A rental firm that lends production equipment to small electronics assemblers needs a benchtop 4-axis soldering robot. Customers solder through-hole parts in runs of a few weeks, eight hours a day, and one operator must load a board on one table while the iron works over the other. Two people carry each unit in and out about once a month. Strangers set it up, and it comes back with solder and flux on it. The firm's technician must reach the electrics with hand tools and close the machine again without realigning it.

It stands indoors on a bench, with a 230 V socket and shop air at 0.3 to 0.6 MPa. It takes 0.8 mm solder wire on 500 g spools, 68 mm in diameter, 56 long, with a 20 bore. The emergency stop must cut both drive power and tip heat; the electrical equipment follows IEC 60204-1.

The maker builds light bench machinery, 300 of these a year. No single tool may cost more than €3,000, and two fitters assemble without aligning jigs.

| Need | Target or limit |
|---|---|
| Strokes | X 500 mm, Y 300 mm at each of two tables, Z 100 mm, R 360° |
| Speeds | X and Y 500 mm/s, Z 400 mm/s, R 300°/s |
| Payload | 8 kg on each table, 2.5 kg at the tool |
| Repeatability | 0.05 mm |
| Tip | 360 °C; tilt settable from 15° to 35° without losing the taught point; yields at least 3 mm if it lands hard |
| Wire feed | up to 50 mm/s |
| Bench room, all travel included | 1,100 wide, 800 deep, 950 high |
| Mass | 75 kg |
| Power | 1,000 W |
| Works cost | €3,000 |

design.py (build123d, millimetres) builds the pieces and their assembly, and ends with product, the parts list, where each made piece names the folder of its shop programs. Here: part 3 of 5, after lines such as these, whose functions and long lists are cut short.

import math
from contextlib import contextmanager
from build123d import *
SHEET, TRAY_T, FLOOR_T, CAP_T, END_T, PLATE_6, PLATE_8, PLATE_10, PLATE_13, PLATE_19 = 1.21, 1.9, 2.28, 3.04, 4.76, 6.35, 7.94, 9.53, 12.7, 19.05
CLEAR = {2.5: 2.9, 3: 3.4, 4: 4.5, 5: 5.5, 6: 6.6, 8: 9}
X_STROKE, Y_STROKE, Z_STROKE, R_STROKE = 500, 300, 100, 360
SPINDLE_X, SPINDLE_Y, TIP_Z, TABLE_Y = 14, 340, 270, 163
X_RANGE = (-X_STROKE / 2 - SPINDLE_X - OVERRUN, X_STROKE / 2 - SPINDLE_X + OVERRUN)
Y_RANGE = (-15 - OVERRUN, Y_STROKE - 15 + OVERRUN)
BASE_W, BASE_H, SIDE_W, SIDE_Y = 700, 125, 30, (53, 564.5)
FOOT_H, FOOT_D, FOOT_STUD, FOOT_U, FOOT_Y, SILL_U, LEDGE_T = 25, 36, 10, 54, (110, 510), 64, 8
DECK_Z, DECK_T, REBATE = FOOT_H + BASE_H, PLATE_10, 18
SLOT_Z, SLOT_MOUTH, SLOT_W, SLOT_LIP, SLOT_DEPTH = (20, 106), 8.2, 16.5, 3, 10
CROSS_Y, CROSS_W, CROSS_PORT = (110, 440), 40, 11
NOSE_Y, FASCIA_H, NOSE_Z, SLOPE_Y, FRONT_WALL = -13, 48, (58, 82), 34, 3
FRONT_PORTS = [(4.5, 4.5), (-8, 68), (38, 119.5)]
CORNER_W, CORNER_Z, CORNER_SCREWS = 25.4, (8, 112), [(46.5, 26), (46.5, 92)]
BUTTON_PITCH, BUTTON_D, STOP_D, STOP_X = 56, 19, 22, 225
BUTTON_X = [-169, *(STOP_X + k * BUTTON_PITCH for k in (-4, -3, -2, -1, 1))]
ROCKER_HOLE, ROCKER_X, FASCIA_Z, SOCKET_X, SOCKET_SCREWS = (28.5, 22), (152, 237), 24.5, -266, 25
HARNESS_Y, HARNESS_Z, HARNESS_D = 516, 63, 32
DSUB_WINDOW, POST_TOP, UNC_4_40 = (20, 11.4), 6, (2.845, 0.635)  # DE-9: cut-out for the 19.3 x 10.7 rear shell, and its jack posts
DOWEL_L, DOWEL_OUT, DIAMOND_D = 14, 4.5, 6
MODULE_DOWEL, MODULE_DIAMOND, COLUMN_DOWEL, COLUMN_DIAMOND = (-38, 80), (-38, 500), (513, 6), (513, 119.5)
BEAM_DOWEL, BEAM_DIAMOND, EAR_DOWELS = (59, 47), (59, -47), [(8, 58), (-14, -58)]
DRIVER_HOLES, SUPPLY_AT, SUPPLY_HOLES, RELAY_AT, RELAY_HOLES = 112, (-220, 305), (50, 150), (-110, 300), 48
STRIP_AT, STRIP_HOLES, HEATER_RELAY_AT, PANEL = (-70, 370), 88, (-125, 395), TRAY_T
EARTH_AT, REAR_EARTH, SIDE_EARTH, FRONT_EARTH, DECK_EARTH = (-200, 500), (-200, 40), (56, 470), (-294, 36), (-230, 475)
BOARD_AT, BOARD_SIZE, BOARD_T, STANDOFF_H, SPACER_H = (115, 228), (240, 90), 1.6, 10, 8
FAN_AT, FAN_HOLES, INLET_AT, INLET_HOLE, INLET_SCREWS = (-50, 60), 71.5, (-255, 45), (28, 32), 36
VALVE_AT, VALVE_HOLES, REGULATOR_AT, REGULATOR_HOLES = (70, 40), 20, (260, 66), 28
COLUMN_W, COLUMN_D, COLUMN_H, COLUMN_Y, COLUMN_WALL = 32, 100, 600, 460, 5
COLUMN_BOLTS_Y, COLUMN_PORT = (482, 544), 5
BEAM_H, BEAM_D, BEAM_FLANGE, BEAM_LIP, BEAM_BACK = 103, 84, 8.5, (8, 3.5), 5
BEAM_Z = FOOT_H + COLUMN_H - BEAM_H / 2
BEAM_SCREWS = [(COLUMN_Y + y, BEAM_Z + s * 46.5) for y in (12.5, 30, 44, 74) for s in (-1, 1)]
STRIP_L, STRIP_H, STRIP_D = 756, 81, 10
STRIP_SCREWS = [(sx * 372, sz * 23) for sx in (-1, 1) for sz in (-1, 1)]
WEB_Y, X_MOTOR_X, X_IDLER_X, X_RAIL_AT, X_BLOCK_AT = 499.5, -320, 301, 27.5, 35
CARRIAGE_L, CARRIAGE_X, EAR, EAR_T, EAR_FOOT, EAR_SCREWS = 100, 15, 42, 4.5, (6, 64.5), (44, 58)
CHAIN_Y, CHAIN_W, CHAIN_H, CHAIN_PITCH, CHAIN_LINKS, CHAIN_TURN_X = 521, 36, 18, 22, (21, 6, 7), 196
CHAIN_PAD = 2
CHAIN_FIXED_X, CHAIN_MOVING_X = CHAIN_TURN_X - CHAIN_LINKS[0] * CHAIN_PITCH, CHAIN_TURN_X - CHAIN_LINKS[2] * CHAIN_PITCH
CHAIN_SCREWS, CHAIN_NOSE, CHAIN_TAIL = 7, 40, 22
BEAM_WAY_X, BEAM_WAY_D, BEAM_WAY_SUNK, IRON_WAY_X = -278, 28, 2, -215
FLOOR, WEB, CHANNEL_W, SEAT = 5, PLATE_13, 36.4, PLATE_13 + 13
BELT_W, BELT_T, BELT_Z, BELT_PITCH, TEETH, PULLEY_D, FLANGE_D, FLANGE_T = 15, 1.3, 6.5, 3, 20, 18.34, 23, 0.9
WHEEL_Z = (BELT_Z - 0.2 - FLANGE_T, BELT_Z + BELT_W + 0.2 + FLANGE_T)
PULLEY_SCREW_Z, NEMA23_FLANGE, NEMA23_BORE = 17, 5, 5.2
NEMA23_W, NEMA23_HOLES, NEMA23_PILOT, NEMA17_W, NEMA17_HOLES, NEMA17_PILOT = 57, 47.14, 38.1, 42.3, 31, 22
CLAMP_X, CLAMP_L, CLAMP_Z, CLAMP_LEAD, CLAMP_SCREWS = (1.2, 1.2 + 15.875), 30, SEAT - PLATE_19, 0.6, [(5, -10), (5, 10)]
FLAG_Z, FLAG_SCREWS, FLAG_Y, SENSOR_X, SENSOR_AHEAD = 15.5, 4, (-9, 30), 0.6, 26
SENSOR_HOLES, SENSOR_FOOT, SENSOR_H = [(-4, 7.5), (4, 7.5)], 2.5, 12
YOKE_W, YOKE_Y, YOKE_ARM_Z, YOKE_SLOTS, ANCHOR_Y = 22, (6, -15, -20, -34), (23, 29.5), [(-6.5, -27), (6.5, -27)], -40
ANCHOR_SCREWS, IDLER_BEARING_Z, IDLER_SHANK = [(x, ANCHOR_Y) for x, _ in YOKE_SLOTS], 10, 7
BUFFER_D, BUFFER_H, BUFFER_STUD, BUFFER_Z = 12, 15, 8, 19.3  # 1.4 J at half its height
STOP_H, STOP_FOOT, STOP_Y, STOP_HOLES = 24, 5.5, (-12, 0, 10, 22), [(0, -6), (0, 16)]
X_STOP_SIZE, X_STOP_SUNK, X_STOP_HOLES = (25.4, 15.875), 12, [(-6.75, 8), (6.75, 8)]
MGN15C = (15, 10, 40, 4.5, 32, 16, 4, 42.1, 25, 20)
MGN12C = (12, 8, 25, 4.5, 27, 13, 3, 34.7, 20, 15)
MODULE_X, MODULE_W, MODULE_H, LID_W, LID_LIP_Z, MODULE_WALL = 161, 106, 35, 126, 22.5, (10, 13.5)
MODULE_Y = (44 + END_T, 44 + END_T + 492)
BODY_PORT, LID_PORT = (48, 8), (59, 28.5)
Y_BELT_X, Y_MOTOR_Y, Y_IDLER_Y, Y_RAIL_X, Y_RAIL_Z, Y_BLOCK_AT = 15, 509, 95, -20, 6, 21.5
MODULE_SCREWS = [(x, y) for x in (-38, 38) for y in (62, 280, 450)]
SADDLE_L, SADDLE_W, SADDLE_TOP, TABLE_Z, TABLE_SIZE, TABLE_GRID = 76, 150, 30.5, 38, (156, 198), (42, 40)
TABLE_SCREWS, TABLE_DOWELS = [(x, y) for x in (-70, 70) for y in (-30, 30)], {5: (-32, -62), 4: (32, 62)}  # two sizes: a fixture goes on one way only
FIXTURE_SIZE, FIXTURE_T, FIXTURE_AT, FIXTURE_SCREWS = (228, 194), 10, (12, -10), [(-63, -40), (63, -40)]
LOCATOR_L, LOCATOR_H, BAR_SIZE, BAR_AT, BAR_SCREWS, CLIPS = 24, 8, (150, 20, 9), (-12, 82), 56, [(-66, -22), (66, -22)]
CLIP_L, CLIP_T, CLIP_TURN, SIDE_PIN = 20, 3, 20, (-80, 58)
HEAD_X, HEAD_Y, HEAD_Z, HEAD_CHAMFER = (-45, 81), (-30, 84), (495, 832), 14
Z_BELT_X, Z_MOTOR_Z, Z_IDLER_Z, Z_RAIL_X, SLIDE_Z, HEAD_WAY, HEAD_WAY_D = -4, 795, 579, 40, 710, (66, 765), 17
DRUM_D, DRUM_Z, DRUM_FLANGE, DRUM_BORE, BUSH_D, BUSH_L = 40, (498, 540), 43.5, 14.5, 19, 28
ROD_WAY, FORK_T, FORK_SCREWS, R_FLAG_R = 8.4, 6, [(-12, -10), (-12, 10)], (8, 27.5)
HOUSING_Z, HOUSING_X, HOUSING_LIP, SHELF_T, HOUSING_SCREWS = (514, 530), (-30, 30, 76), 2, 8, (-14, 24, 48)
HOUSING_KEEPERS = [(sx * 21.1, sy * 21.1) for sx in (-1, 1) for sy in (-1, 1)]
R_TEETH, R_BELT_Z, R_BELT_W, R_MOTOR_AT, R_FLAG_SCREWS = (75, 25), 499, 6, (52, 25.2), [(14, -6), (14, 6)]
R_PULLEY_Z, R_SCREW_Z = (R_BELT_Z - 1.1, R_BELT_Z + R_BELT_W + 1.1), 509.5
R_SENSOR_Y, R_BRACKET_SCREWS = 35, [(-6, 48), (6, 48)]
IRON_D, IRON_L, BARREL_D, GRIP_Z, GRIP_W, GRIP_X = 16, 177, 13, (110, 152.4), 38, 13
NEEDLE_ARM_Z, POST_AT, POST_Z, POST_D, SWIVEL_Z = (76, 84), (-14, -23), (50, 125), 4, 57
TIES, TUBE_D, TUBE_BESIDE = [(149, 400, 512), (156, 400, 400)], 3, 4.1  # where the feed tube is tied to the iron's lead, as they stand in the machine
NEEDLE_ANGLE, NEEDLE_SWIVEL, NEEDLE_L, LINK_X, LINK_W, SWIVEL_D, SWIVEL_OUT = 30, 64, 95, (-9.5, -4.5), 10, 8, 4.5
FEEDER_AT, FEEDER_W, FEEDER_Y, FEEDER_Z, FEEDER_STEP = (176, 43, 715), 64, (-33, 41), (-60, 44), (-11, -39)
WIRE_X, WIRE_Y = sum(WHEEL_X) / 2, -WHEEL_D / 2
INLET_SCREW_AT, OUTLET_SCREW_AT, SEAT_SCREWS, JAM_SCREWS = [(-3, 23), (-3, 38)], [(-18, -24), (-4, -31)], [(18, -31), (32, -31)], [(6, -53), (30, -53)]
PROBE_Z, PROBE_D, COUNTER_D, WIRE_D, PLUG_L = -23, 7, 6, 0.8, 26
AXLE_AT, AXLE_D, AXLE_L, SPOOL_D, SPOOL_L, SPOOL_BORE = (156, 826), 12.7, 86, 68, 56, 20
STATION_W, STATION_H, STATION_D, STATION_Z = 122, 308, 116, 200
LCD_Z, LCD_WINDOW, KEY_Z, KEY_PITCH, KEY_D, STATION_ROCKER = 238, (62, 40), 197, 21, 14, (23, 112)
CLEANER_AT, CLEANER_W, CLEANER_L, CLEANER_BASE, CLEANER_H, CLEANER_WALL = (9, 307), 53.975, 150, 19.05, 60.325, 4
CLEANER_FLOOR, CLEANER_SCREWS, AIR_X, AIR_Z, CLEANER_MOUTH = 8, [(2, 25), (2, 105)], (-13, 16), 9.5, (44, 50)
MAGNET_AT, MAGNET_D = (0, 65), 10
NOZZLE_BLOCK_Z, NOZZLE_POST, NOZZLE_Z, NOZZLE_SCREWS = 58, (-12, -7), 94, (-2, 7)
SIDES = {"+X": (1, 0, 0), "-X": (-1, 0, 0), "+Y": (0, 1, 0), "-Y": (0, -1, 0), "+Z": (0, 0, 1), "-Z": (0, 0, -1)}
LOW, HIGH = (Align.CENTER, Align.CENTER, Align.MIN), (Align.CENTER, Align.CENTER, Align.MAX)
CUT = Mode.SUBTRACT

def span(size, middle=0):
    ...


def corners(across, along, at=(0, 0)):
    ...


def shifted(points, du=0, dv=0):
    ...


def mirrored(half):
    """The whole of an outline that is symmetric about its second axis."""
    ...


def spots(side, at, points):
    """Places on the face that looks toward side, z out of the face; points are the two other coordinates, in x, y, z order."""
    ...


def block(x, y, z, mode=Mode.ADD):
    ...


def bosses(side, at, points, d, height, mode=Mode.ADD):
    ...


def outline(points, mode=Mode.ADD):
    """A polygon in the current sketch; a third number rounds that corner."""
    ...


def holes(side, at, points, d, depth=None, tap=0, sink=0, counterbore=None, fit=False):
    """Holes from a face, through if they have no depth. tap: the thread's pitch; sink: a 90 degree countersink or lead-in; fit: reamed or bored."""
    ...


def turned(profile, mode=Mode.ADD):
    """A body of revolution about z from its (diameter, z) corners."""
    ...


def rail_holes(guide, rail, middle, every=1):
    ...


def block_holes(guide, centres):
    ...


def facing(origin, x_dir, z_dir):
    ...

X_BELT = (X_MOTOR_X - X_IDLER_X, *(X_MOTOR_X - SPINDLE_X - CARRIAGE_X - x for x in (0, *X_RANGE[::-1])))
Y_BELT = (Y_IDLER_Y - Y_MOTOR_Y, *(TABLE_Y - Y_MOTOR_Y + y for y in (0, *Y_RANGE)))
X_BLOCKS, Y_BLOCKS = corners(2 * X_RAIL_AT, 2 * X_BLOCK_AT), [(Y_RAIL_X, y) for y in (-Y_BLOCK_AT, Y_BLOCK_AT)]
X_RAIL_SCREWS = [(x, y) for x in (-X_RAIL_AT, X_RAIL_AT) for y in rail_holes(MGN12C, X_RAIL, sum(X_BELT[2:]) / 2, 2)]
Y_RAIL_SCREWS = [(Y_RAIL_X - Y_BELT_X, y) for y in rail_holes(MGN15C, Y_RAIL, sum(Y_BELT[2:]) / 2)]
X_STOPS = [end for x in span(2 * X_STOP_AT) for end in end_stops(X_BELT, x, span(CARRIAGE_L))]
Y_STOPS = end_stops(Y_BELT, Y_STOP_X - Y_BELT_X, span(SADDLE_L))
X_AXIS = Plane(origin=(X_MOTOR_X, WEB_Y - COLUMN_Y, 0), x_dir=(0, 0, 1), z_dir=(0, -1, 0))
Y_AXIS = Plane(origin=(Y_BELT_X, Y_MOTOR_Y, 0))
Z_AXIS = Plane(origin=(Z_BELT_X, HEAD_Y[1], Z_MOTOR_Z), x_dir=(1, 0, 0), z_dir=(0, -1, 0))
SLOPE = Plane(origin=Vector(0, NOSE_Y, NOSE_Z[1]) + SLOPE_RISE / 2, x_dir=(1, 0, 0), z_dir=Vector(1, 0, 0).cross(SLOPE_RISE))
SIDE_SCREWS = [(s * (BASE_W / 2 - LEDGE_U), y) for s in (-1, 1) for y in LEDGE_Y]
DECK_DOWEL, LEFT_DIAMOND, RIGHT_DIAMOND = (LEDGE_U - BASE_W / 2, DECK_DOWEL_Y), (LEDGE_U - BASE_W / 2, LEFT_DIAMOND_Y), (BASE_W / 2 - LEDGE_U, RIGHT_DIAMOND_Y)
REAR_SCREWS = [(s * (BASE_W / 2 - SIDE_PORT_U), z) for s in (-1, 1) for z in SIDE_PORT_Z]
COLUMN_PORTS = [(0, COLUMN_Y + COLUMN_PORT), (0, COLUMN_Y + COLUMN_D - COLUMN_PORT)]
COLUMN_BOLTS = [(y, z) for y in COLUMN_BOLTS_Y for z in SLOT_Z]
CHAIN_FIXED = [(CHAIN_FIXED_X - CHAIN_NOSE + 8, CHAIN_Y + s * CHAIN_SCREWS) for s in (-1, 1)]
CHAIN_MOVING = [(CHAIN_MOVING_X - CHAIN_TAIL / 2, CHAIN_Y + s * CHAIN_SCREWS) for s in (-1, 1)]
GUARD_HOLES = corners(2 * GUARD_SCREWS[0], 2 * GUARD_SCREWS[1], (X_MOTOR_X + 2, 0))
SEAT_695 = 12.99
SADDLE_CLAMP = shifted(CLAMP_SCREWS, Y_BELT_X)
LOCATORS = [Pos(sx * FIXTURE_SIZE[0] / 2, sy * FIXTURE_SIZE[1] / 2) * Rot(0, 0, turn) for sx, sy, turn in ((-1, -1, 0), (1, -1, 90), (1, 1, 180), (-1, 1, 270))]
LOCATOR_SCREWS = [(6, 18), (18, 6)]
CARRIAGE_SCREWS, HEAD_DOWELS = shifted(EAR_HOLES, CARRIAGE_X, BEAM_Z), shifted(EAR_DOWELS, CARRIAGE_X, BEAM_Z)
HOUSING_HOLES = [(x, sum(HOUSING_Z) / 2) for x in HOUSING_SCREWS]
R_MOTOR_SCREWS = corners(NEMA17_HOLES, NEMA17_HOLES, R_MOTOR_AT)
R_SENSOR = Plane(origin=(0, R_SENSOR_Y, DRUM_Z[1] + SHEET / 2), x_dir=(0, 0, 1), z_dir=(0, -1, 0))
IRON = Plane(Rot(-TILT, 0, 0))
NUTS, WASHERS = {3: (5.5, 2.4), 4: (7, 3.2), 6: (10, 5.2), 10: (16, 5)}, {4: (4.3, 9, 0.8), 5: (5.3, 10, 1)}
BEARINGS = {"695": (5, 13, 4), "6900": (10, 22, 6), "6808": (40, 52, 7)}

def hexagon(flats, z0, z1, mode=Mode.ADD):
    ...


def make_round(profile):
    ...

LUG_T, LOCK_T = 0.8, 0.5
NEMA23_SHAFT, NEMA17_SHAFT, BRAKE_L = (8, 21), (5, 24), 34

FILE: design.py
def toothed(teeth, pitch, outside, z, flange):
    with BuildSketch(Plane.XY.offset(z[0])) as section:
        Circle(outside / 2)
        with PolarLocations(outside / 2 - 0.07 * pitch, teeth):
            Circle(0.29 * pitch, mode=CUT)
    extrude(section.sketch, amount=z[1] - z[0])
    if flange:
        bosses("+Z", z[0], [(0, 0)], flange, FLANGE_T)
        bosses("+Z", z[1], [(0, 0)], flange, -FLANGE_T)


def make_pulley(teeth, pitch, outside, z, flange, hub, bore, screw):
    """A timing pulley between heights z, with flanges, a set screw (thread, height) and, unless that sits between the teeth, a hub (diameter, top)."""
    with BuildPart() as pulley:
        toothed(teeth, pitch, outside, z, flange)
        if hub:
            bosses("+Z", z[1], [(0, 0)], hub[0], hub[1] - z[1])
        bosses("+Z", z[0], [(0, 0)], bore + 0.02, 30, CUT)
        bosses("+Y", 0, [(0, screw[1])], screw[0], outside, CUT)
    return pulley.part


def make_idler_wheel():
    z0, z1 = WHEEL_Z
    with BuildPart() as wheel:
        toothed(TEETH, BELT_PITCH, PULLEY_D, WHEEL_Z, FLANGE_D)
        turned([(0, z0), (11.5, z0), (11.5, IDLER_BEARING_Z), (SEAT_695, IDLER_BEARING_Z), (SEAT_695, z1 - 0.4), (13.8, z1), (0, z1)], CUT)  # seat of two 695 bearings
    return wheel.part


def make_belt(radii, centres, width, thickness):
    """A timing belt round two wheels, the second on -y."""
    with BuildPart() as belt:
        with BuildSketch():
            for grow, mode in ((thickness, Mode.ADD), (0, CUT)):
                r0, r1 = radii[0] + grow, radii[1] + grow
                lean = (r0 - r1) / centres
                across = math.sqrt(1 - lean ** 2)
                with BuildSketch(mode=mode):
                    Circle(r0)
                    with Locations((0, -centres)):
                        Circle(r1)
                    outline(mirrored([(r0 * across, -r0 * lean), (r1 * across, -centres - r1 * lean)]))
        extrude(amount=width)
    return belt.part


def rail_section(guide, play=0):
    half, height = guide[0] / 2 + play, guide[1] + play
    race = 0.7 * guide[1]
    outline(mirrored([(half, 0), (half, race - 1 + play), (half - 0.8, race), (half, race + 1 - play), (half, height)]))


def make_rail(guide, rail):
    with BuildPart() as piece:
        with BuildSketch(Plane.XZ):
            rail_section(guide)
        extrude(amount=rail[0] / 2, both=True)
        holes("+Z", guide[1], [(0, y) for y in rail_holes(guide, rail, 0)], 3.5, counterbore=(6, guide[3]))
    return piece.part


def make_guide_block(guide):
    width, height, gap, length = guide[4:8]
    with BuildPart() as piece:
        block(span(width), span(length - 12), (gap, height))
        block(span(width - 1), span(length), (gap, height - 0.5))
        with BuildSketch(Plane.XZ):
            rail_section(guide, 0.03)
        extrude(amount=length, both=True, mode=CUT)
        bosses("+Z", height, block_holes(guide, [(0, 0)]), 3, -block_thread(guide), CUT)
    return piece.part


def block_thread(guide):
    return 4 if guide is MGN15C else 3.5 if guide[0] == 12 else 3

def make_sensor():
    with BuildPart() as sensor:
        block(span(13.4), span(6), (0, SENSOR_H))
        block(span(13.4), (3, 11), (0, SENSOR_FOOT))
        block(span(6), span(6), (5.5, SENSOR_H), CUT)
        bosses("+Z", 0, SENSOR_HOLES, 3.2, SENSOR_FOOT, CUT)
    return sensor.part


CHEEK, CHAIN_BAR = 2, 2.2


def chain_cheeks(x, outer):
    """The two round ears of a chain link about its pin at x, and the room for those of the next link."""
    for side, s in (("+Y", 1), ("-Y", -1)):
        bosses(side, s * (CHAIN_W / 2 - 2 * CHEEK), [(x, 0)], CHAIN_H + 0.4, 2 * CHEEK, CUT)
        bosses(side, s * (CHAIN_W / 2 - (1 if outer else 2) * CHEEK), [(x, 0)], CHAIN_H, CHEEK - 0.1 * (not outer))
        bosses(side, s * (CHAIN_W / 2 - 2 * CHEEK), [(x, 0)], 6.1 if outer else 6, 2 * CHEEK - 0.5 * (not outer), CUT if outer else Mode.ADD)


def chain_sides(x0, x1):
    for s in (-1, 1):
        block((x0, x1), sorted((s * CHAIN_W / 2, s * (CHAIN_W / 2 - 2 * CHEEK))), span(CHAIN_H))


def chain_bar(x, z):
    block(x, span(CHAIN_W - 4 * CHEEK - 0.2), z)


def make_chain_link():
    """From its pin, x toward the next; it bends toward +z."""
    half, middle = CHAIN_H / 2, CHAIN_PITCH / 2
    with BuildPart() as link:
        chain_sides(5, CHAIN_PITCH - 5)
        chain_cheeks(0, False), chain_cheeks(CHAIN_PITCH, True)
        for length, z in ((CHAIN_PITCH - 2, (-half, CHAIN_BAR - half)), (10, (half - CHAIN_BAR, half))):
            chain_bar(span(length, middle), z)
            block(span(5, middle), span(CHAIN_W), z)
    return link.part


def make_chain_fixed_end():
    half = CHAIN_H / 2
    with BuildPart() as end:
        chain_sides(-CHAIN_NOSE, -5)
        with BuildSketch(Plane.XZ):
            outline([(-CHAIN_NOSE, -1), (30 - CHAIN_NOSE, half), (-CHAIN_NOSE, half)])
        extrude(amount=CHAIN_W, both=True, mode=CUT)
        chain_cheeks(0, True)
        block((-CHAIN_NOSE, 14 - CHAIN_NOSE), span(CHAIN_W), (-half, CHAIN_BAR - half))
        bosses("+Z", -half, shifted(CHAIN_FIXED, -CHAIN_FIXED_X, -CHAIN_Y), CLEAR[3], CHAIN_BAR, CUT)
    return end.part


def make_chain_moving_end():
    half = CHAIN_H / 2
    with BuildPart() as end:
        chain_sides(5, CHAIN_TAIL)
        chain_cheeks(0, False)
        chain_bar((4, CHAIN_TAIL), (-half - CHAIN_PAD, CHAIN_BAR - half))
        block((CHAIN_TAIL / 2 - 2.5, CHAIN_TAIL), span(CHAIN_W), (-half, CHAIN_BAR - half))
        bosses("+Z", CHAIN_BAR - half, [(CHAIN_MOVING_X - x, y - CHAIN_Y) for x, y in CHAIN_MOVING], CLEAR[3], -CHAIN_H, CUT)
    return end.part


# ---------------------------------------------------------------- bought: electrics and air

DRIVER_SIZE, SUPPLY_SIZE, RELAY_SIZE, STRIP_SIZE, TAB_T, PLUG_T = (34, 100, 75.5), (115, 215, 30), (32, 36, 40), (22, 78, 16), 2.5, 2


def make_flanged_box(size, screws, terminals=0, plugs=0):
    """A driver, relay or terminal strip with a fixing tab at each end, and a row of terminals on top or a plug at each end."""
    with BuildPart() as box:
        block(span(size[0]), span(size[1]), (0, size[2] - terminals))
        block(span(min(size[0], 22)), span(screws + 6), (0, TAB_T))
        if plugs:
            block(span(12), span(size[1] + 2 * plugs), (25, size[2] - 4))
        if terminals:
            for y in ((-size[1] / 2 + 3, -8), (8, size[1] / 2 - 3)):
                block(span(14), y, (size[2] - terminals, size[2]))
        bosses("+Z", 0, [(0, y) for y in span(screws)], CLEAR[4], TAB_T, CUT)
    return box.part


def make_supply():
    w, length, h = SUPPLY_SIZE
    with BuildPart() as supply:
        block(span(w), span(length), (0, h))
        block(span(w - 14), (length / 2 - 16, length / 2), (h - 10, h), CUT)
        bosses("+Z", h, [(10, -50)], 56, -2, CUT)
        bosses("+Z", 0, corners(*SUPPLY_HOLES), 4, 5, CUT)
    return supply.part


def make_fan():
    with BuildPart() as fan:
        with BuildSketch():
            RectangleRounded(80, 80, 4)
            Circle(38, mode=CUT)
            Circle(16)
            with PolarLocations(27, 7):
                Rectangle(24, 9, rotation=18)
            with Locations(*corners(FAN_HOLES, FAN_HOLES)):
                Circle(CLEAR[4] / 2, mode=CUT)
        extrude(amount=25)
    return fan.part


def make_inlet():
    with BuildPart() as inlet:
        block(span(INLET_HOLE[0] - 0.6), span(INLET_HOLE[1] - 0.6), (-48, 0))
        block(span(INLET_SCREWS + 9), span(INLET_HOLE[1] + 3), (0, 3))
        block(span(24), (-3, 13), (-14, 3), CUT)
        bosses("+Z", -14, [(-7, 4), (0, 8), (7, 4)], 3, 14)
        bosses("+Z", 0, [(x, 0) for x in span(INLET_SCREWS)], CLEAR[3], 3, CUT)
    return inlet.part


VALVE_PORTS, PORT_L = (-6, 10), 8


def make_air_valve():
    with BuildPart() as valve:
        block((-15, 45), span(20), (0, 22))
        bosses("+Z", 22, [(x, 0) for x in VALVE_PORTS], 11, PORT_L)
        bosses("+Z", 0, [(x, 0) for x in span(VALVE_HOLES)], 3, 8, CUT)
    return valve.part


def make_regulator():
    with BuildPart() as regulator:
        block(span(40), span(34), (0, 40))
        bosses("+Y", 17, [(0, 20)], 28, 26)
        bosses("-Y", -17, [(0, 20)], 30, 55)
        bosses("+Z", 40, [(0, 0)], 30, 10)
        bosses("+X", 20, [(0, 20)], 12, PORT_L)
        bosses("-X", -20, [(0, 20)], 12, 24)  # plug for the shop's air line
        bosses("+Z", 0, [(x, 0) for x in span(REGULATOR_HOLES)], 4, 9, CUT)
    return regulator.part


def make_grommet():
    return make_round([(7, -PANEL - 2), (11.5, -PANEL - 2), (12.5, -PANEL), (10, -PANEL), (10, 0), (14, 0), (14, 2), (7, 2)])


BUSH_HOLES = {"Side": (HARNESS_D, 3), "Column": (HARNESS_D, COLUMN_WALL), "Duct": (BEAM_WAY_D, BEAM_FLANGE - BEAM_WAY_SUNK), "Beam": (12, BEAM_BACK),
              "Bracket": (HARNESS_D, TRAY_T), "Plate": (HEAD_WAY_D, WEB), "Hood": (18, SHEET), "Lead": (9.5, PLATE_6)}


def make_snap_bush(hole, wall):
    """Lines a cable's hole; four slots let its barbs give."""
    bore, nose = hole - 1.8, -wall - 2.5
    with BuildPart() as bush:
        turned([(bore, nose), (hole - 0.8, nose), (hole + 0.8, -wall), (hole - 0.1, -wall), (hole - 0.1, 0), (hole + 2.5, 0), (hole + 2.5, 1.5), (bore, 1.5)])
        for sides in ((span(1.5), span(2 * hole)), (span(2 * hole), span(1.5))):
            block(*sides, (nose, 0), CUT)
    return bush.part


def make_feeder_socket():
    with BuildPart() as socket:
        turned([(0, -9), (12, -9), (12, 10), (0, 10)])
        hexagon(14, 0, 2)
    return socket.part


def make_iron_plug():
    return make_round([(0, 10), (12, 10), (12, 3), (14.5, 3), (14.5, 12), (10, 14), (8, PLUG_L), (0, PLUG_L)])


def make_button():
    return make_round([(0, -30), (15, -30), (15, -16), (BUTTON_D, -16), (BUTTON_D, 0), (22, 0), (22, 0.8), (19.5, 2), (14.5, 2), (14.5, 1.2), (14, 1.2), (14, 2), (0, 2)])


def make_stop_body():
    with BuildPart() as body:
        turned([(0, -42), (20, -42), (20, -14), (STOP_D, -14), (STOP_D, 0), (29, 0), (29, 5), (24, 8), (0, 8)])
    return body.part


def make_stop_cap():
    with BuildPart() as cap:
        with BuildSketch(Plane.XZ):
            outline([(0, 8), (10, 8), (10, 12), (17, 12, 1), (17, 22, 5), (0, 24)])
        revolve(axis=Axis.Z)
    return cap.part


def make_rocker_case(panel):
    w, h = ROCKER_HOLE
    with BuildPart() as case:
        with BuildSketch():
            RectangleRounded(w - 0.2, h - 0.2, 1.8)
        extrude(amount=-22)
        block(span(w + 4.5), span(h + 4.5), (0, 2))
        for s in (-1, 1):
            with BuildSketch(Plane.XZ):
                outline([(s * (w / 2 - 1), -panel), (s * (w / 2 + 0.4), -panel), (s * (w / 2 - 1), -panel - 8)])
            extrude(amount=4, both=True)
        with Locations(*[(x, y, -26) for x, y in corners(12, 12)]):
            Box(0.8, 6.3, 8)
    return case.part


def make_rocker_key():
    with BuildPart() as key:
        with BuildSketch(Plane.XZ):
            outline([(-11.5, 2), (11.5, 2), (11.5, 3), (0, 4), (-10.5, 7)])
        extrude(amount=9, both=True)
    return key.part


def make_dsub_socket():
    with BuildPart() as socket:
        with BuildSketch():
            RectangleRounded(31, 12.5, 1)
            with Locations(*[(x, 0) for x in span(SOCKET_SCREWS)]):
                Circle(1.6, mode=CUT)
        extrude(amount=1)
        with BuildSketch():
            RectangleRounded(19.3, 10.7, 2.5)
        extrude(amount=-5)
        with BuildSketch(Plane.XY.offset(-9)):
            RectangleRounded(16.3, 8, 2.5)
        extrude(amount=16)
    return socket.part


def make_jack_post():
    with BuildPart() as post:
        hexagon(4.75, 1, POST_TOP)
        bosses("+Z", 1, [(0, 0)], 3, -5)
        bosses("+Z", POST_TOP, [(0, 0)], UNC_4_40[0], -4, CUT)
    return post.part


def make_plug_screw():
    return make_round([(0, 2.5), (UNC_4_40[0], 2.5), (UNC_4_40[0], 12), (7, 12), (7, 32), (0, 32)])


def make_dsub_plug():
    with BuildPart() as plug:
        with BuildSketch(Plane.XZ):
            outline(mirrored([(17, 1.2), (17, 12, 2), (12, 16, 3), (11, 36, 3), (7, 46, 2)]))
        extrude(amount=7.5, both=True)
        for z, d, height in ((0, 6.4, POST_TOP), (0, 3.1, 12), (12, 7.4, 40)):
            bosses("+Z", z, [(x, 0) for x in span(SOCKET_SCREWS)], d, height, CUT)
        with BuildSketch():
            RectangleRounded(16.3, 8, 2.5)
        extrude(amount=7, mode=CUT)
    return plug.part


def make_fitting(m, bore, length, thread):
    """A straight push-in fitting."""
    with BuildPart() as fitting:
        turned([(0, -thread), (m, -thread), (m, 0), (bore + 4, 0), (bore + 4, length), (0, length)])
        hexagon(max(m + 2, bore + 4.2), 0, 5)
        turned([(0, -thread), (m / 2, -thread), (m / 2, 3), (bore + 0.1, 3), (bore + 0.1, length), (0, length)], CUT)
    return fitting.part


def make_elbow():
    with BuildPart() as elbow:
        turned([(0, -4), (5, -4), (5, 0), (9, 0), (9, 14), (0, 14)])
        bosses("-Y", 0, [(0, 9)], 9.6, 20)
        bosses("-Y", -18, [(0, 9)], 11.5, 2)
        bosses("-Y", -20, [(0, 9)], 4.1, -20, CUT)
        bosses("+Z", -4, [(0, 0)], 2.5, 13, CUT)
    return elbow.part


def make_air_nozzle():
    """Bent to blow at the tip where it dips into the cleaner."""
    with BuildPart() as nozzle:
        turned([(0, -4), (5, -4), (5, 0), (7, 0), (7, 4), (0, 4)])
        with BuildLine() as path:
            FilletPolyline((0, 0, 4), (0, 0, 10), (-10, -13, 10.3), radius=5)
        with BuildSketch(Plane.XY.offset(4)):
            Circle(1.7)
        sweep(path=path.wire())
    return nozzle.part


def make_transformer():
    with BuildPart() as transformer:
        with BuildSketch(Plane.XZ):
            outline([(3.3, 0), (46, 0, 8), (46, 42, 8), (3.3, 42)])
        revolve(axis=Axis.Z)
    return transformer.part


def make_display():
    with BuildPart() as display:
        block(span(LCD_WINDOW[0] + 10), span(LCD_WINDOW[1] + 8), (-STANDOFF_H, -SHEET - 1))
        block(span(LCD_WINDOW[0] - 1), span(LCD_WINDOW[1] - 1), (-SHEET - 1, 0))
    return display.part


def make_key():
    with BuildPart() as key:
        block(span(12), span(12), (-STANDOFF_H, -6))
        turned([(0, -6), (7, -6), (7, -4), (KEY_D, -4), (KEY_D, 1.5), (KEY_D - 2, 2.5), (0, 2.5)])
    return key.part


COUNTER_Y = WIRE_Y + (WIRE_D + COUNTER_D) / 2


def make_jam_sensor():
    """Its probe holds a sprung counter wheel on the wire, in the outlet guide. The wire stops there both when it jams and when its tail leaves the wheels."""
    with BuildPart() as sensor:
        block((0, 9), (-2, 38), (-59, -39))
        block((0, WIRE_X + 4), (2, 9), (-48, PROBE_Z + PROBE_D / 2))
        bosses("-Y", 2, [(WIRE_X, PROBE_Z)], PROBE_D - 0.3, 3 - COUNTER_Y)
        block(span(2, WIRE_X), (WIRE_Y, COUNTER_Y + COUNTER_D / 2 + 0.5), span(PROBE_D, PROBE_Z), CUT)
        bosses("+X", 0, JAM_SCREWS, 3.2, 9, CUT)
    return sensor.part


def make_counter_wheel():
    with BuildPart() as wheel:
        bosses("+X", WIRE_X - 1, [(COUNTER_Y, PROBE_Z)], COUNTER_D, 2)
    return wheel.part


# ---------------------------------------------------------------- bought: iron, needle and spool

IRON_NOSE, TIP_FLANGE, HEATER_Z = (48, 58), (40, 44), 14


def make_iron_handle():
    """With a socket for the heater, and an M12 x 1 thread for the sleeve."""
    return make_round([(0, IRON_NOSE[1]), (4.5, IRON_NOSE[1]), (4.5, TIP_FLANGE[1]), (9.5, TIP_FLANGE[1]), (9.5, IRON_NOSE[0]), (12, IRON_NOSE[0]), (12, IRON_NOSE[1] + 2), (BARREL_D, IRON_NOSE[1] + 2),
                       (BARREL_D, 86), (IRON_D, 86), (IRON_D, IRON_L - 3), (IRON_D - 4, IRON_L), (0, IRON_L)])


def make_iron_heater():
    return make_round([(0, HEATER_Z), (4.5, HEATER_Z), (4.5, IRON_NOSE[1]), (0, IRON_NOSE[1])])


def make_iron_sleeve():
    with BuildPart() as sleeve:
        turned([(0, 22), (11, 22), (11, 43), (15, 43), (15, IRON_NOSE[1]), (0, IRON_NOSE[1])])
        hexagon(16, 44, 54)
        turned([(0, 22), (8.6, 22), (8.6, TIP_FLANGE[0]), (9.6, TIP_FLANGE[0]), (9.6, 46), (12, 46), (12, IRON_NOSE[1]), (0, IRON_NOSE[1])], CUT)
    return sleeve.part


def make_iron_tip():
    return make_round([(0, 0), (1, 0), (4, 8), (8.5, 11), (8.5, TIP_FLANGE[0]), (9.5, TIP_FLANGE[0]), (9.5, TIP_FLANGE[1]), (4.56, TIP_FLANGE[1]), (4.56, HEATER_Z - 0.5), (0, HEATER_Z - 0.5)])


def make_needle():
    return make_round([(1.1, 4), (1.6, 4), (1.6, 30), (3, 32), (3, 36), (POST_D, 36), (POST_D, NEEDLE_L - 18), (7, NEEDLE_L - 18), (7, NEEDLE_L), (3.1, NEEDLE_L), (3.1, NEEDLE_L - 12), (1.1, NEEDLE_L - 12)])


def make_cable_tie():
    """Round the iron's lead and the feed tube; it bites into the lead's sheath."""
    inside = FAT - 0.4
    with BuildPart() as tie:
        with BuildSketch(), Locations((0, -TUBE_BESIDE / 2)):
            SlotCenterToCenter(TUBE_BESIDE, inside + 2, rotation=90)
            with Locations((inside / 2 + 2, 0)):
                Rectangle(4, 4)
            SlotCenterToCenter(TUBE_BESIDE, inside, rotation=90, mode=CUT)
        extrude(amount=1.25, both=True)
    return tie.part


def make_spool():
    d, length, t, hub = SPOOL_D, SPOOL_L, 3, 28
    with BuildPart() as spool:
        turned([(SPOOL_BORE, 0), (d, 0), (d, t), (hub, t), (hub, length - t), (d, length - t), (d, length), (d - 6, length), (d - 6, length - 1), (hub, length - 1), (hub, length), (SPOOL_BORE, length)])
        with Locations(Rot(0, 0, 45) * Pos((d + hub) / 4 - 1.5, 0, length - 1)):  # rib
            Box((d - hub) / 2 - 1, 1.2, 1, align=LOW)
    return spool.part


def make_solder_coil():
    return make_round([(28, 3), (SPOOL_D - 8, 3), (SPOOL_D - 8, SPOOL_L - 3), (28, SPOOL_L - 3)])


# ---------------------------------------------------------------- where everything stands, in the order of assembly

BASE = Pos(0, 0, FOOT_H)
BEAM = Pos(0, COLUMN_Y, BEAM_Z)
HEAD = Pos(SPINDLE_X, SPINDLE_Y, 0)
TIP = HEAD * Pos(0, 0, TIP_Z)
HOLDER = TIP * IRON.location
FEEDER = HEAD * Pos(*FEEDER_AT)
STATION = Pos(-BASE_W / 2 - COLUMN_W - STATION_W / 2, COLUMN_Y, STATION_Z)
CLEANER = Pos(*CLEANER_AT, DECK_Z)
REAR = BASE * Pos(0, SIDE_Y[1], 0)
MODULES = {"left": Pos(-MODULE_X, 0, DECK_Z), "right": Pos(MODULE_X, 0, DECK_Z)}
AXES = {"X": BEAM * X_AXIS.location, "Z": HEAD * Z_AXIS.location, **{f"Y {hand}": place * Y_AXIS.location for hand, place in MODULES.items()}}
MM_A_TURN = TEETH * BELT_PITCH
R_RADII = [teeth * 2 / math.pi / 2 - 0.25 for teeth in R_TEETH]
R_CENTRES, R_BEARING = math.hypot(*R_MOTOR_AT), math.degrees(math.atan2(R_MOTOR_AT[1], R_MOTOR_AT[0]))

places, bodies, joins, joints, loops, couples, drives, stops, steps = {}, {"frame": []}, [], [], [], [], [], [], [[]]


def way(frame, side):
    return [round(v, 5) for v in (frame * Pos(*SIDES[side])).position - frame.position]


def point(frame, *at):
    return [round(v, 3) for v in (frame * Pos(*at)).position]


def put(piece, where, body="frame", side="+Z", travel=150, together=False, **words):
    """Sets copies of a piece, as one step of the assembly or with the step before; side is the way they come from, in the first one's own axes."""
    where = where if isinstance(where, list) else [where]
    known = places.setdefault(piece, [])
    names = [f"{piece}-{len(known) + k + 1}" for k in range(len(where))]
    known += where
    bodies.setdefault(body, []).extend(names)
    if together:
        steps[-1][-1]["put"] += names
    else:
        steps[-1].append({"put": list(names), **(words if "in_place" in words else {"from": way(where[0], side), "travel": travel, **words})})
    return names if len(names) > 1 else names[0]


def on(frame, side, at, points):
    return [frame * spot for spot in spots(side, at, points)]


def screws(kind, m, length, frame, side, at, points, body="frame"):
    return put(f"{kind} screw M{m}x{length}", on(frame, side, at, points), body, travel=length + 4)


def join(names, other, how):
    joins.extend([name, other, how] for name in (names if isinstance(names, list) else [names]))


@contextmanager
def group(name, frame, side, travel, path=None):
    """What is built aside, and then brought in as one."""
    steps.append([])
    yield
    built = steps.pop()
    steps[-1] += [{"group": name, "steps": built}, {"put": [f"@{name}"], **({"path": path} if path else {"from": way(frame, side), "travel": travel})}]


def bearing(size, place, inner_body, outer_body):
    return put(f"Bearing {size} inner ring", place, inner_body, travel=40), put(f"Bearing {size} outer ring", place, outer_body, together=True)


def hinge(name, parent, body, frame, **words):
    joints.append({"name": name, "type": "hinge", "on": parent, "moves": body, "at": point(frame, 0, 0, 0), "axis": way(frame, "+Z"), **words})


def belt_drive(name, belt, bed, motor):
    """Motor, pulley, idler, home sensor and belt of one axis, on its bed."""
    axis, rotor, idler = AXES[name], f"{name} rotor", f"{name} idler"
    end, sensor = axis * Pos(0, belt[0], 0), axis * Pos(SENSOR_X, belt[3] + SENSOR_AHEAD, FLOOR)
    units = [put(f"{motor} stator", axis, bed, "-Z"), put(f"{motor} rotor", axis, rotor, together=True)]
    screws("Cap", 5, 10 if name[0] == "Y" else 16, axis, "-Z", -NEMA23_FLANGE, corners(NEMA23_HOLES, NEMA23_HOLES), bed)
    pulley = put("Pulley 20T", axis, rotor, travel=60)
    screws("Set", 4, 4, axis, "+Y", NEMA23_SHAFT[0] / 2 + 3.5, [(0, PULLEY_SCREW_Z)], rotor)
    with group(idler, axis, "+Z", 70):
        wheel = put("Idler wheel", end, idler)
        rings = [bearing("695", end * Pos(0, 0, IDLER_BEARING_Z + k * BEARINGS["695"][2]), bed, idler) for k in (0, 1)]
        pin = put("Idler pin", end, bed, travel=30)
        join(pin, put("Idler yoke", end, bed, travel=30), "press")
        for inner, outer in rings:
            join(inner, pin, "press"), join(outer, wheel, "press")
        put("Tension anchor", end, bed, "-Y", 20)
        screws("Hex", 3, 20, end, "-Y", ANCHOR_Y - PLATE_8 / 2, [(0, FLOOR + PLATE_8 / 2)], bed)
    # The endless belt is looped over the idler from below, through the yoke's throat, and then over the pulley; only then is the yoke screwed down
    band = put(f"{name[0]} belt", axis * Pos(0, 0, BELT_Z), bed, in_place="wound")
    screws("Cap", 3, 12, end, "+Z", FLOOR + PLATE_8, YOKE_SLOTS + ANCHOR_SCREWS, bed)
    put("Home sensor", sensor, bed, travel=70)
    screws("Cap", 3, 6, sensor, "+Z", SENSOR_FOOT, SENSOR_HOLES, bed)
    hinge(f"{name} motor", bed, rotor, axis * Pos(0, 0, 10))
    hinge(f"{name} idler", bed, idler, end * Pos(0, 0, IDLER_BEARING_Z + 4))
    couples.append({"follows": f"{name} idler", "drive": f"{name} motor", "between": [wheel, pulley], "belt": band})
    return units, pulley, band


def belt_clamp(name, belt, body):
    place = AXES[name] * Pos(0, belt[1], 0)
    with group(f"{name} clamp", place, "+Z", 40):
        clamp = put("Belt clamp", place, body)
        put("Home flag", place, body, "-X", 20)
        screws("Button", 3, 6, place, "-X", CLAMP_X[0] - SHEET, [(y, FLAG_Z) for y in (-FLAG_SCREWS, FLAG_SCREWS)], body)
    return clamp


def belt_slide(name, parent, body, belt, stroke, side, drive, clamp, mover, buffers, **ratings):
    """The joint of one belt axis; side is the way along the belt in which it counts."""
    units, pulley, band = drive
    sense = 1 if side == "+Y" else -1
    joints.append({"name": name, "type": "slide", "on": parent, "moves": body, "at": point(AXES[name], 0, belt[1], SEAT), "axis": way(AXES[name], side), "range": list(stroke)})
    couples.append({"follows": f"{name} motor", "drive": name, "ratio": sense * 360 / MM_A_TURN, "between": [pulley, clamp], "belt": band})
    stops.extend({"joint": name, "at": at, "between": [mover, buffer]} for at, buffer in zip(stroke[::sense], buffers))
    drives.append({"joint": name, "by": units, **ratings})


def guide_way(name, guide, belt, rail_screws, rails, z, bed, body, blocks, ends, top):
    """Rails, guide blocks and end stops of one axis; gives the buffers."""
    axis, buffers = AXES[name], []
    piece, length, seat, points = {"X": ("X stop block", 20, STOP_H - X_STOP_SUNK, X_STOP_HOLES), "Y": ("Stop block", 10, STOP_FOOT, STOP_HOLES), "Z": ("Stop block", 14, STOP_FOOT, STOP_HOLES)}[name[0]]
    put(f"{name[0]} rail", [axis * Pos(x, sum(belt[2:]) / 2, z) for x in rails], bed, travel=80)
    screws("Cap", 3, 10, axis, "+Z", z + guide[1] - guide[3], rail_screws, bed)
    for x, y in sorted(blocks, key=lambda p: -p[1]):
        put(f"{name[0]} block", axis * Pos(x, belt[1] + y, z), body, "-Y", belt[1] - belt[0] + 130)
    for end in ends:
        stop = axis * end * Pos(0, 0, top)
        put(piece, stop, bed, travel=60)
        screws("Cap", 4, length, stop, "+Z", seat, points, bed)
        buffers.append(put("Buffer", on(stop, "-Y", 0, [(0, BUFFER_Z)]), bed, travel=12))
    return buffers


def dowels(piece, frame, side, at, points, holder, body="frame", out=DOWEL_OUT, turn=0):
    """Presses dowels into a face, until they stand out so far; turn sets the way in which a diamond pin bears."""
    join(put(piece, [spot * Pos(0, 0, out - DOWEL_L) * Rot(0, 0, turn) for spot in on(frame, side, at, points)], body, travel=DOWEL_L + 2), holder, "press")


def bush(name, where, holder, body="frame"):
    join(put(f"{name} bush", where, body, travel=14), holder, "snap")


def clinch_nuts(m, where, sheet, body="frame"):
    join(put(f"Clinch nut M{m}", where, body, travel=8), sheet, "press")


def earth_lugs(place, count):
    """Ring terminals under a serrated washer; gives the place of the nut or screw head."""
    for k in range(count):
        put("Earth lug", place * Pos(0, 0, k * LUG_T) * Rot(0, 0, 90 * k), travel=14)
    put("Lock washer", place * Pos(0, 0, count * LUG_T), travel=14)
    return place * Pos(0, 0, count * LUG_T + LOCK_T)


def earth_stud(where, piece, wall, lugs):
    stud, = where
    join(put("Earth stud", stud, side="-Z", travel=15), piece, "press")
    put("Nut M4", earth_lugs(stud * Pos(0, 0, wall), lugs), travel=14)


def build_frame():
    put("Left side", BASE * Pos(-BASE_W / 2, 0, 0))
    put("Cross member", [BASE * Pos(0, y, SLOT_Z[1] - 2) for y in CROSS_Y], side="+X")
    right = put("Right side", BASE * Pos(BASE_W / 2, 0, 0), side="+X")
    bush("Side", on(BASE, "-X", BASE_W / 2 - SIDE_W, [(HARNESS_Y, HARNESS_Z)]), right)
    sill = BASE * Pos(SIDE_EARTH[0] - BASE_W / 2, SIDE_EARTH[1], FLOOR_T + LEDGE_T)
    screws("Button", 4, 10, earth_lugs(sill, 3), "+Z", 0, [(0, 0)])
    for s, side, name in ((-1, "-X", "Left"), (1, "+X", "Right")):
        screws("Cap", 4, 12, BASE, side, s * (BASE_W / 2 - SIDE_W + 3), [(y + k * CROSS_PORT, SLOT_Z[1] - 2) for y in CROSS_Y for k in (-1, 1)])
        for y in COLUMN_BOLTS_Y:
            put("T-nut", on(BASE, side, s * BASE_W / 2, [(y, z) for z in SLOT_Z]), side="+X", travel=110)
        dowels("Dowel 5", BASE, side, s * BASE_W / 2, [COLUMN_DOWEL], f"{name} side-1")
        dowels("Diamond pin", BASE, side, s * BASE_W / 2, [COLUMN_DIAMOND], f"{name} side-1", turn=90)
        put(f"{name} corner block", BASE * Pos(s * BASE_W / 2, 0, 0), side="-Y")
    screws("Cap", 5, 25, BASE, "-Y", SIDE_Y[0] - PLATE_13, REAR_SCREWS)
    dowels("Dowel", BASE, "+Z", BASE_H - DECK_T, [DECK_DOWEL], "Left side-1")
    dowels("Diamond pin", BASE, "+Z", BASE_H - DECK_T, [LEFT_DIAMOND], "Left side-1", turn=90)
    dowels("Diamond pin", BASE, "+Z", BASE_H - DECK_T, [RIGHT_DIAMOND], right)


def build_deck():
    """The deck comes in over the wired base, from the front, with the cleaner and both Y modules on it."""
    with group("deck", BASE, "+Z", 70, path=[[0, 0, 70], [0, -620, 0]]):
        deck = put("Deck", Pos(0, 0, DECK_Z))
        screws("Button", 4, 6, earth_lugs(on(BASE, "-Z", BASE_H - DECK_T, [DECK_EARTH])[0], 1), "+Z", 0, [(0, 0)])
        build_cleaner()
        for hand, module in MODULES.items():
            dowels("Dowel", module, "+Z", 0, [MODULE_DOWEL], deck)
            dowels("Diamond pin", module, "+Z", 0, [MODULE_DIAMOND], deck, turn=90)
            build_y_module(hand)
    screws("Countersunk", 4, 16, BASE, "+Z", BASE_H, SIDE_SCREWS)


def build_front():
    slope = BASE * SLOPE.location
    with group("front", BASE, "-Y", 120):
        front = put("Front profile", BASE)
        earth_stud(on(BASE, "+Z", 0, [FRONT_EARTH]), front, FRONT_WALL, 1)
        put("Button", on(slope, "+Z", 0, [(x, 0) for x in BUTTON_X]), travel=50)
        put("Button nut", on(slope, "-Z", -FRONT_WALL, [(x, 0) for x in BUTTON_X]), travel=32)
        put("Stop button", slope * Pos(STOP_X, 0, 0), travel=60), put("Stop cap", slope * Pos(STOP_X, 0, 0), together=True)
        put("Stop nut", on(slope, "-Z", -FRONT_WALL, [(STOP_X, 0)]), travel=44)
        for x, key in zip(ROCKER_X, ("Green rocker", "Red rocker")):
            join(put("Rocker case", on(BASE, "-Y", 0, [(x, FASCIA_Z)]), travel=50), front, "snap")
            put(key, on(BASE, "-Y", 0, [(x, FASCIA_Z)]), together=True)
        socket, posts = on(BASE, "-Y", 0, [(SOCKET_X, FASCIA_Z)]), on(BASE, "-Y", 0, [(x, FASCIA_Z) for x in span(SOCKET_SCREWS, SOCKET_X)])
        put("Programmer socket", socket, travel=40)
        put("Jack post", posts, travel=10)
        put("Programmer plug", socket, travel=40)
        put("Plug screw", posts, travel=50)
    for s, side in ((-1, "-X"), (1, "+X")):
        put("End cap", BASE * Pos(s * (BASE_W - CAP_T) / 2, 0, 0), side=side)
        screws("Button", 3, 10, BASE, side, s * BASE_W / 2, FRONT_PORTS + CORNER_SCREWS)


NOZZLE = CLEANER * Pos(*NOZZLE_POST, NOZZLE_Z + 2)
ELBOW = NOZZLE * facing((-PLATE_13 / 2, 8.5, -PLATE_10 / 2), (0, -0.8, 0.6), (-1, 0, 0))


def build_cleaner():
    with group("cleaner", CLEANER, "+Z", 120):
        box = put("Cleaner box", CLEANER)
        join(put("Cleaner front", CLEANER, side="-Y"), box, "weld")
        join(put("Magnet", CLEANER * Pos(*MAGNET_AT, CLEANER_BASE), side="-Z", travel=15), box, "glue")  # holds the drawer against the air blast
        put("Cleaner base", CLEANER, side="-Z")
        screws("Set", 5, 6, CLEANER, "-X", -CLEANER_W / 2, [(CLEANER_L / 2, AIR_Z)])  # plugs the cross passage; all air threads go in with sealant
        put("Air fitting 4", on(CLEANER, "-Y", 0, [(AIR_X[0], AIR_Z)]), travel=30)
        put("Air fitting 6", on(CLEANER, "+Y", CLEANER_L, [(AIR_X[1], AIR_Z)]), travel=30)
        put("Nozzle block", CLEANER, side="-Y")
        screws("Cap", 3, 16, CLEANER, "-Y", -PLATE_13, [(x, NOZZLE_BLOCK_Z) for x in NOZZLE_SCREWS])
        put("Nozzle post", CLEANER * Pos(*NOZZLE_POST, 42), travel=60)
        screws("Cap", 3, 6, CLEANER, "-X", NOZZLE_POST[0] - 8.5, [(NOZZLE_POST[1], NOZZLE_BLOCK_Z)])
        put("Nozzle head", NOZZLE, travel=30)
        screws("Set", 3, 4, NOZZLE, "-Y", -6.5, [(0, -PLATE_10 / 2)])
        put("Air elbow", ELBOW, travel=20)
        put("Air nozzle", NOZZLE * facing((PLATE_13 / 2, 8.5, -PLATE_10 / 2), (0, 0, 1), (1, 0, 0)), travel=20)
    screws("Cap", 4, 35, BASE, "-Z", BASE_H - DECK_T, shifted(CLEANER_SCREWS, *CLEANER_AT))
    put("Waste drawer", CLEANER, "drawer", "+Y", 160)
    joints.append({"name": "drawer", "type": "slide", "on": "frame", "moves": "drawer", "at": point(CLEANER, 0, 75, 25), "axis": [0, 1, 0], "range": [0, 150], "comes_out": True})
    stops.append({"joint": "drawer", "at": 0, "between": ["Waste drawer-1", "Cleaner front-1"]})

def build_y_module(hand):
    name, body, module = f"Y {hand}", f"{hand} table", MODULES[hand]
    saddle = module * Pos(0, TABLE_Y, 0)
    with group(name, module, "+Z", 130):
        put("Y body", module)
        buffers = guide_way(name, MGN15C, Y_BELT, Y_RAIL_SCREWS, [Y_RAIL_X - Y_BELT_X], Y_RAIL_Z, "frame", body, shifted(Y_BLOCKS, -Y_BELT_X), Y_STOPS, FLOOR)
        drive = belt_drive(name, Y_BELT, "frame", "Long 57 motor")
        clamp = belt_clamp(name, Y_BELT, body)
        mover = put("Saddle", saddle, body, travel=60)
        screws("Countersunk", 3, 10, saddle, "+Z", SADDLE_TOP, SADDLE_CLAMP, body)
        screws("Cap", 3, 8, saddle, "+Z", SADDLE_TOP - 4, block_holes(MGN15C, Y_BLOCKS), body)
    screws("Cap", 4, 12, module, "+Z", FLOOR, MODULE_SCREWS)
    put("Y cover", module, travel=60)
    for at, turn in zip(MODULE_Y, (0, 180)):
        end = module * Pos(0, at, 0) * Rot(0, 0, turn)
        put("Y end plate", end, side="-Y", travel=30)
        screws("Button", 3, 12, end, "-Y", -END_T, mirrored([BODY_PORT, LID_PORT]))
    put("Table", saddle * Pos(0, 0, TABLE_Z), body, travel=60)
    screws("Cap", 4, 12, saddle, "+Z", TABLE_Z + PLATE_8 - 4.2, TABLE_SCREWS, body)
    # 2 N m holding, half of it at speed, on a pitch radius of 9.55
    belt_slide(name, "frame", body, Y_BELT, Y_RANGE, "+Y", drive, clamp, mover, buffers, rated=105, peak=209, speed=500)


def build_fixture():
    body, table = "left table", MODULES["left"] * Pos(0, TABLE_Y, TABLE_Z + PLATE_8)
    fixture = table * Pos(*FIXTURE_AT, 0)
    top = fixture * Pos(0, 0, FIXTURE_T)
    for piece, d in (("Dowel 5", 5), ("Dowel", 4)):
        dowels(piece, table, "+Z", 0, [TABLE_DOWELS[d]], "Table-1", body, out=DOWEL_L / 2)
    with group("fixture", table, "+Z", 50):
        dowels("Dowel", top, "+Z", 0, [SIDE_PIN], put("Fixture", fixture, body), body)
        put("Corner locator", [top * place for place in LOCATORS], body, travel=30)
        for place in LOCATORS:
            screws("Cap", 3, 12, top * place, "+Z", LOCATOR_H - 3, LOCATOR_SCREWS, body)
        put("Fence", top * Pos(*BAR_AT, 0), body, travel=30)
        screws("Button", 4, 14, top, "+Z", BAR_SIZE[2] - 4, [(x, BAR_AT[1]) for x in span(2 * BAR_SCREWS, BAR_AT[0])], body)
        put("Board clip", [top * Pos(x, y, 0) * Rot(0, 0, 180 - CLIP_TURN if x > 0 else CLIP_TURN) for x, y in CLIPS], body, travel=30)
        screws("Button", 3, 10, top, "+Z", CLIP_T, CLIPS, body)
    screws("Cap", 4, 12, table, "+Z", FIXTURE_T - 5, FIXTURE_SCREWS, body)


def raise_column(name, s, side):
    with group(f"{name} column", BASE, side, 60):
        post = put(f"{name} column", BASE * Pos(s * (BASE_W + COLUMN_W) / 2, 0, 0))
        if s > 0:
            bush("Column", on(BASE, "+X", BASE_W / 2 + COLUMN_WALL, [(HARNESS_Y, HARNESS_Z)]), post)
    screws("Cap", 6, 12, BASE, side, s * (BASE_W / 2 + COLUMN_WALL), COLUMN_BOLTS)


def build_bridge():
    axis = AXES["X"]
    carriage = axis * Pos(0, X_BELT[1], 0)
    raise_column("Left", -1, "-X")
    with group("beam", BEAM, "+X", 60):
        beam = put("Beam", BEAM)
        for s, side in ((-1, "-X"), (1, "+X")):
            dowels("Dowel", BEAM, side, s * BASE_W / 2, [BEAM_DOWEL], beam)
            dowels("Diamond pin", BEAM, side, s * BASE_W / 2, [BEAM_DIAMOND], beam, turn=90)
        buffers = guide_way("X", MGN12C, X_BELT, X_RAIL_SCREWS, [-X_RAIL_AT, X_RAIL_AT], WEB, "frame", "head", X_BLOCKS, X_STOPS, WEB)
        drive = belt_drive("X", X_BELT, "frame", "Long 57 motor")
        clamp = belt_clamp("X", X_BELT, "head")
        mover = put("Carriage", carriage, "head", travel=90)
        dowels("Dowel", HEAD, "-Y", HEAD_Y[1], HEAD_DOWELS, mover, "head", out=DOWEL_L - EAR_FOOT[0])
        screws("Cap", 3, 12, carriage, "+Z", SEAT + 7, CLAMP_SCREWS, "head")
        screws("Cap", 3, 10, carriage, "+Z", SEAT + 7, block_holes(MGN12C, X_BLOCKS), "head")
        bush("Beam", on(BEAM, "+Y", BEAM_D, [(IRON_WAY_X, -20)]), "Beam-1")
        bush("Duct", on(Pos(), "+Z", BEAM_Z + BEAM_H / 2 - BEAM_WAY_SUNK, [(BEAM_WAY_X, CHAIN_Y)]), "Beam-1")
        put("Motor guard", BEAM * Pos(0, BEAM_D, 0), side="+Y")
        screws("Button", 3, 6, BEAM, "+Y", BEAM_D + SHEET, GUARD_HOLES)
    for s, side in ((-1, "-X"), (1, "+X")):
        if s > 0:
            raise_column("Right", s, side)
        screws("Cap", 4, 16, Pos(), side, s * (BASE_W / 2 + COLUMN_WALL), BEAM_SCREWS)
        cap = BASE * Pos(s * (BASE_W + COLUMN_W) / 2, 0, COLUMN_H)
        put("Column cap", cap, travel=30)
        screws("Countersunk", 3, 10, cap, "+Z", CAP_T, COLUMN_PORTS)
    put("Beam cover", BEAM, side="-Y", travel=80)
    screws("Button", 3, 16, BEAM, "-Y", -STRIP_D, STRIP_SCREWS)
    belt_slide("X", "frame", "head", X_BELT, X_RANGE, "-Y", drive, clamp, mover, buffers, rated=105, peak=209, speed=500)


def build_r_unit():
    top = HOUSING_Z[1]
    motor = HEAD * facing((*R_MOTOR_AT, HOUSING_Z[0] + SHELF_T), (1, 0, 0), (0, 0, -1))
    with group("R unit", HEAD, "-Y", 140):
        housing = put("R housing", HEAD, "head")
        rings = [bearing("6808", HEAD * Pos(0, 0, HOUSING_Z[0] + HOUSING_LIP + k * BEARINGS["6808"][2]), "drum", "head") for k in (0, 1)]
        put("Washer M4", on(HEAD, "+Z", top, HOUSING_KEEPERS), "head", travel=10)
        screws("Button", 4, 8, HEAD, "+Z", top + WASHERS[4][2], HOUSING_KEEPERS, "head")
        with group("drum", HEAD, "+Z", 60):
            drum = put("R drum", HEAD, "drum")
            join(put("Spindle bush", HEAD * Pos(0, 0, DRUM_Z[0]), "drum", "-Z", 40), drum, "press")
            put("Rod bush", HEAD * Rot(0, 0, 90), "drum", travel=20)
            screws("Cap", 3, 12, HEAD, "+Z", DRUM_Z[1] + FORK_T, FORK_SCREWS, "drum")
            put("R flag", HEAD, "drum", travel=20)
            screws("Button", 3, 6, HEAD, "+Z", DRUM_Z[1] + SHEET, R_FLAG_SCREWS, "drum")
        for inner, outer in rings:
            join(inner, drum, "press"), join(outer, housing, "press")
        wheel = put("Pulley 75T", HEAD * Rot(0, 0, 180), "drum", "-Z", 40)
        screws("Set", 3, 3, HEAD, "-Y", -DRUM_D / 2 - 3, [(0, R_SCREW_Z)], "drum")
        units = [put("Long 42 motor stator", motor, "head", "-Z", 60), put("Long 42 motor rotor", motor, "R rotor", together=True)]
        screws("Cap", 3, 12, HEAD, "-Z", HOUSING_Z[0], R_MOTOR_SCREWS, "head")
        pinion = put("Pulley 25T", HEAD * Pos(*R_MOTOR_AT, 0) * Rot(0, 0, 180), "R rotor", "-Z", 40)
        screws("Set", 3, 4, HEAD, "-Y", R_MOTOR_AT[1] - NEMA17_SHAFT[0] / 2 - 3.5, [(R_MOTOR_AT[0], R_SCREW_Z)], "R rotor")
        band = put("R belt", HEAD * Rot(0, 0, R_BEARING + 90) * Pos(0, 0, R_BELT_Z), "head", in_place="wound")  # slipped on with the motor loose
        with group("R sensor", HEAD, "+Y", 50):
            put("Sensor bracket", HEAD, "head")
            put("Home sensor", HEAD * R_SENSOR.location, "head", travel=30)
            screws("Cap", 3, 6, HEAD * R_SENSOR.location, "+Z", SENSOR_FOOT, SENSOR_HOLES, "head")
        screws("Cap", 3, 25, HEAD, "+Z", top + PLATE_19, R_BRACKET_SCREWS, "head")
    screws("Cap", 5, 16, HEAD, "+Y", HEAD_Y[1] - 5.7, HOUSING_HOLES, "head")
    hinge("R", "head", "drum", HEAD * Pos(0, 0, top - 7), range=list(span(R_STROKE)))
    hinge("R motor", "head", "R rotor", motor * Rot(180, 0, 0))
    couples.append({"follows": "R motor", "drive": "R", "between": [pinion, wheel], "belt": band})
    drives.append({"joint": "R", "by": units, "rated": 0.67, "peak": 1.35, "speed": 300})  # 0.45 N m holding, half of it at speed, at 3:1
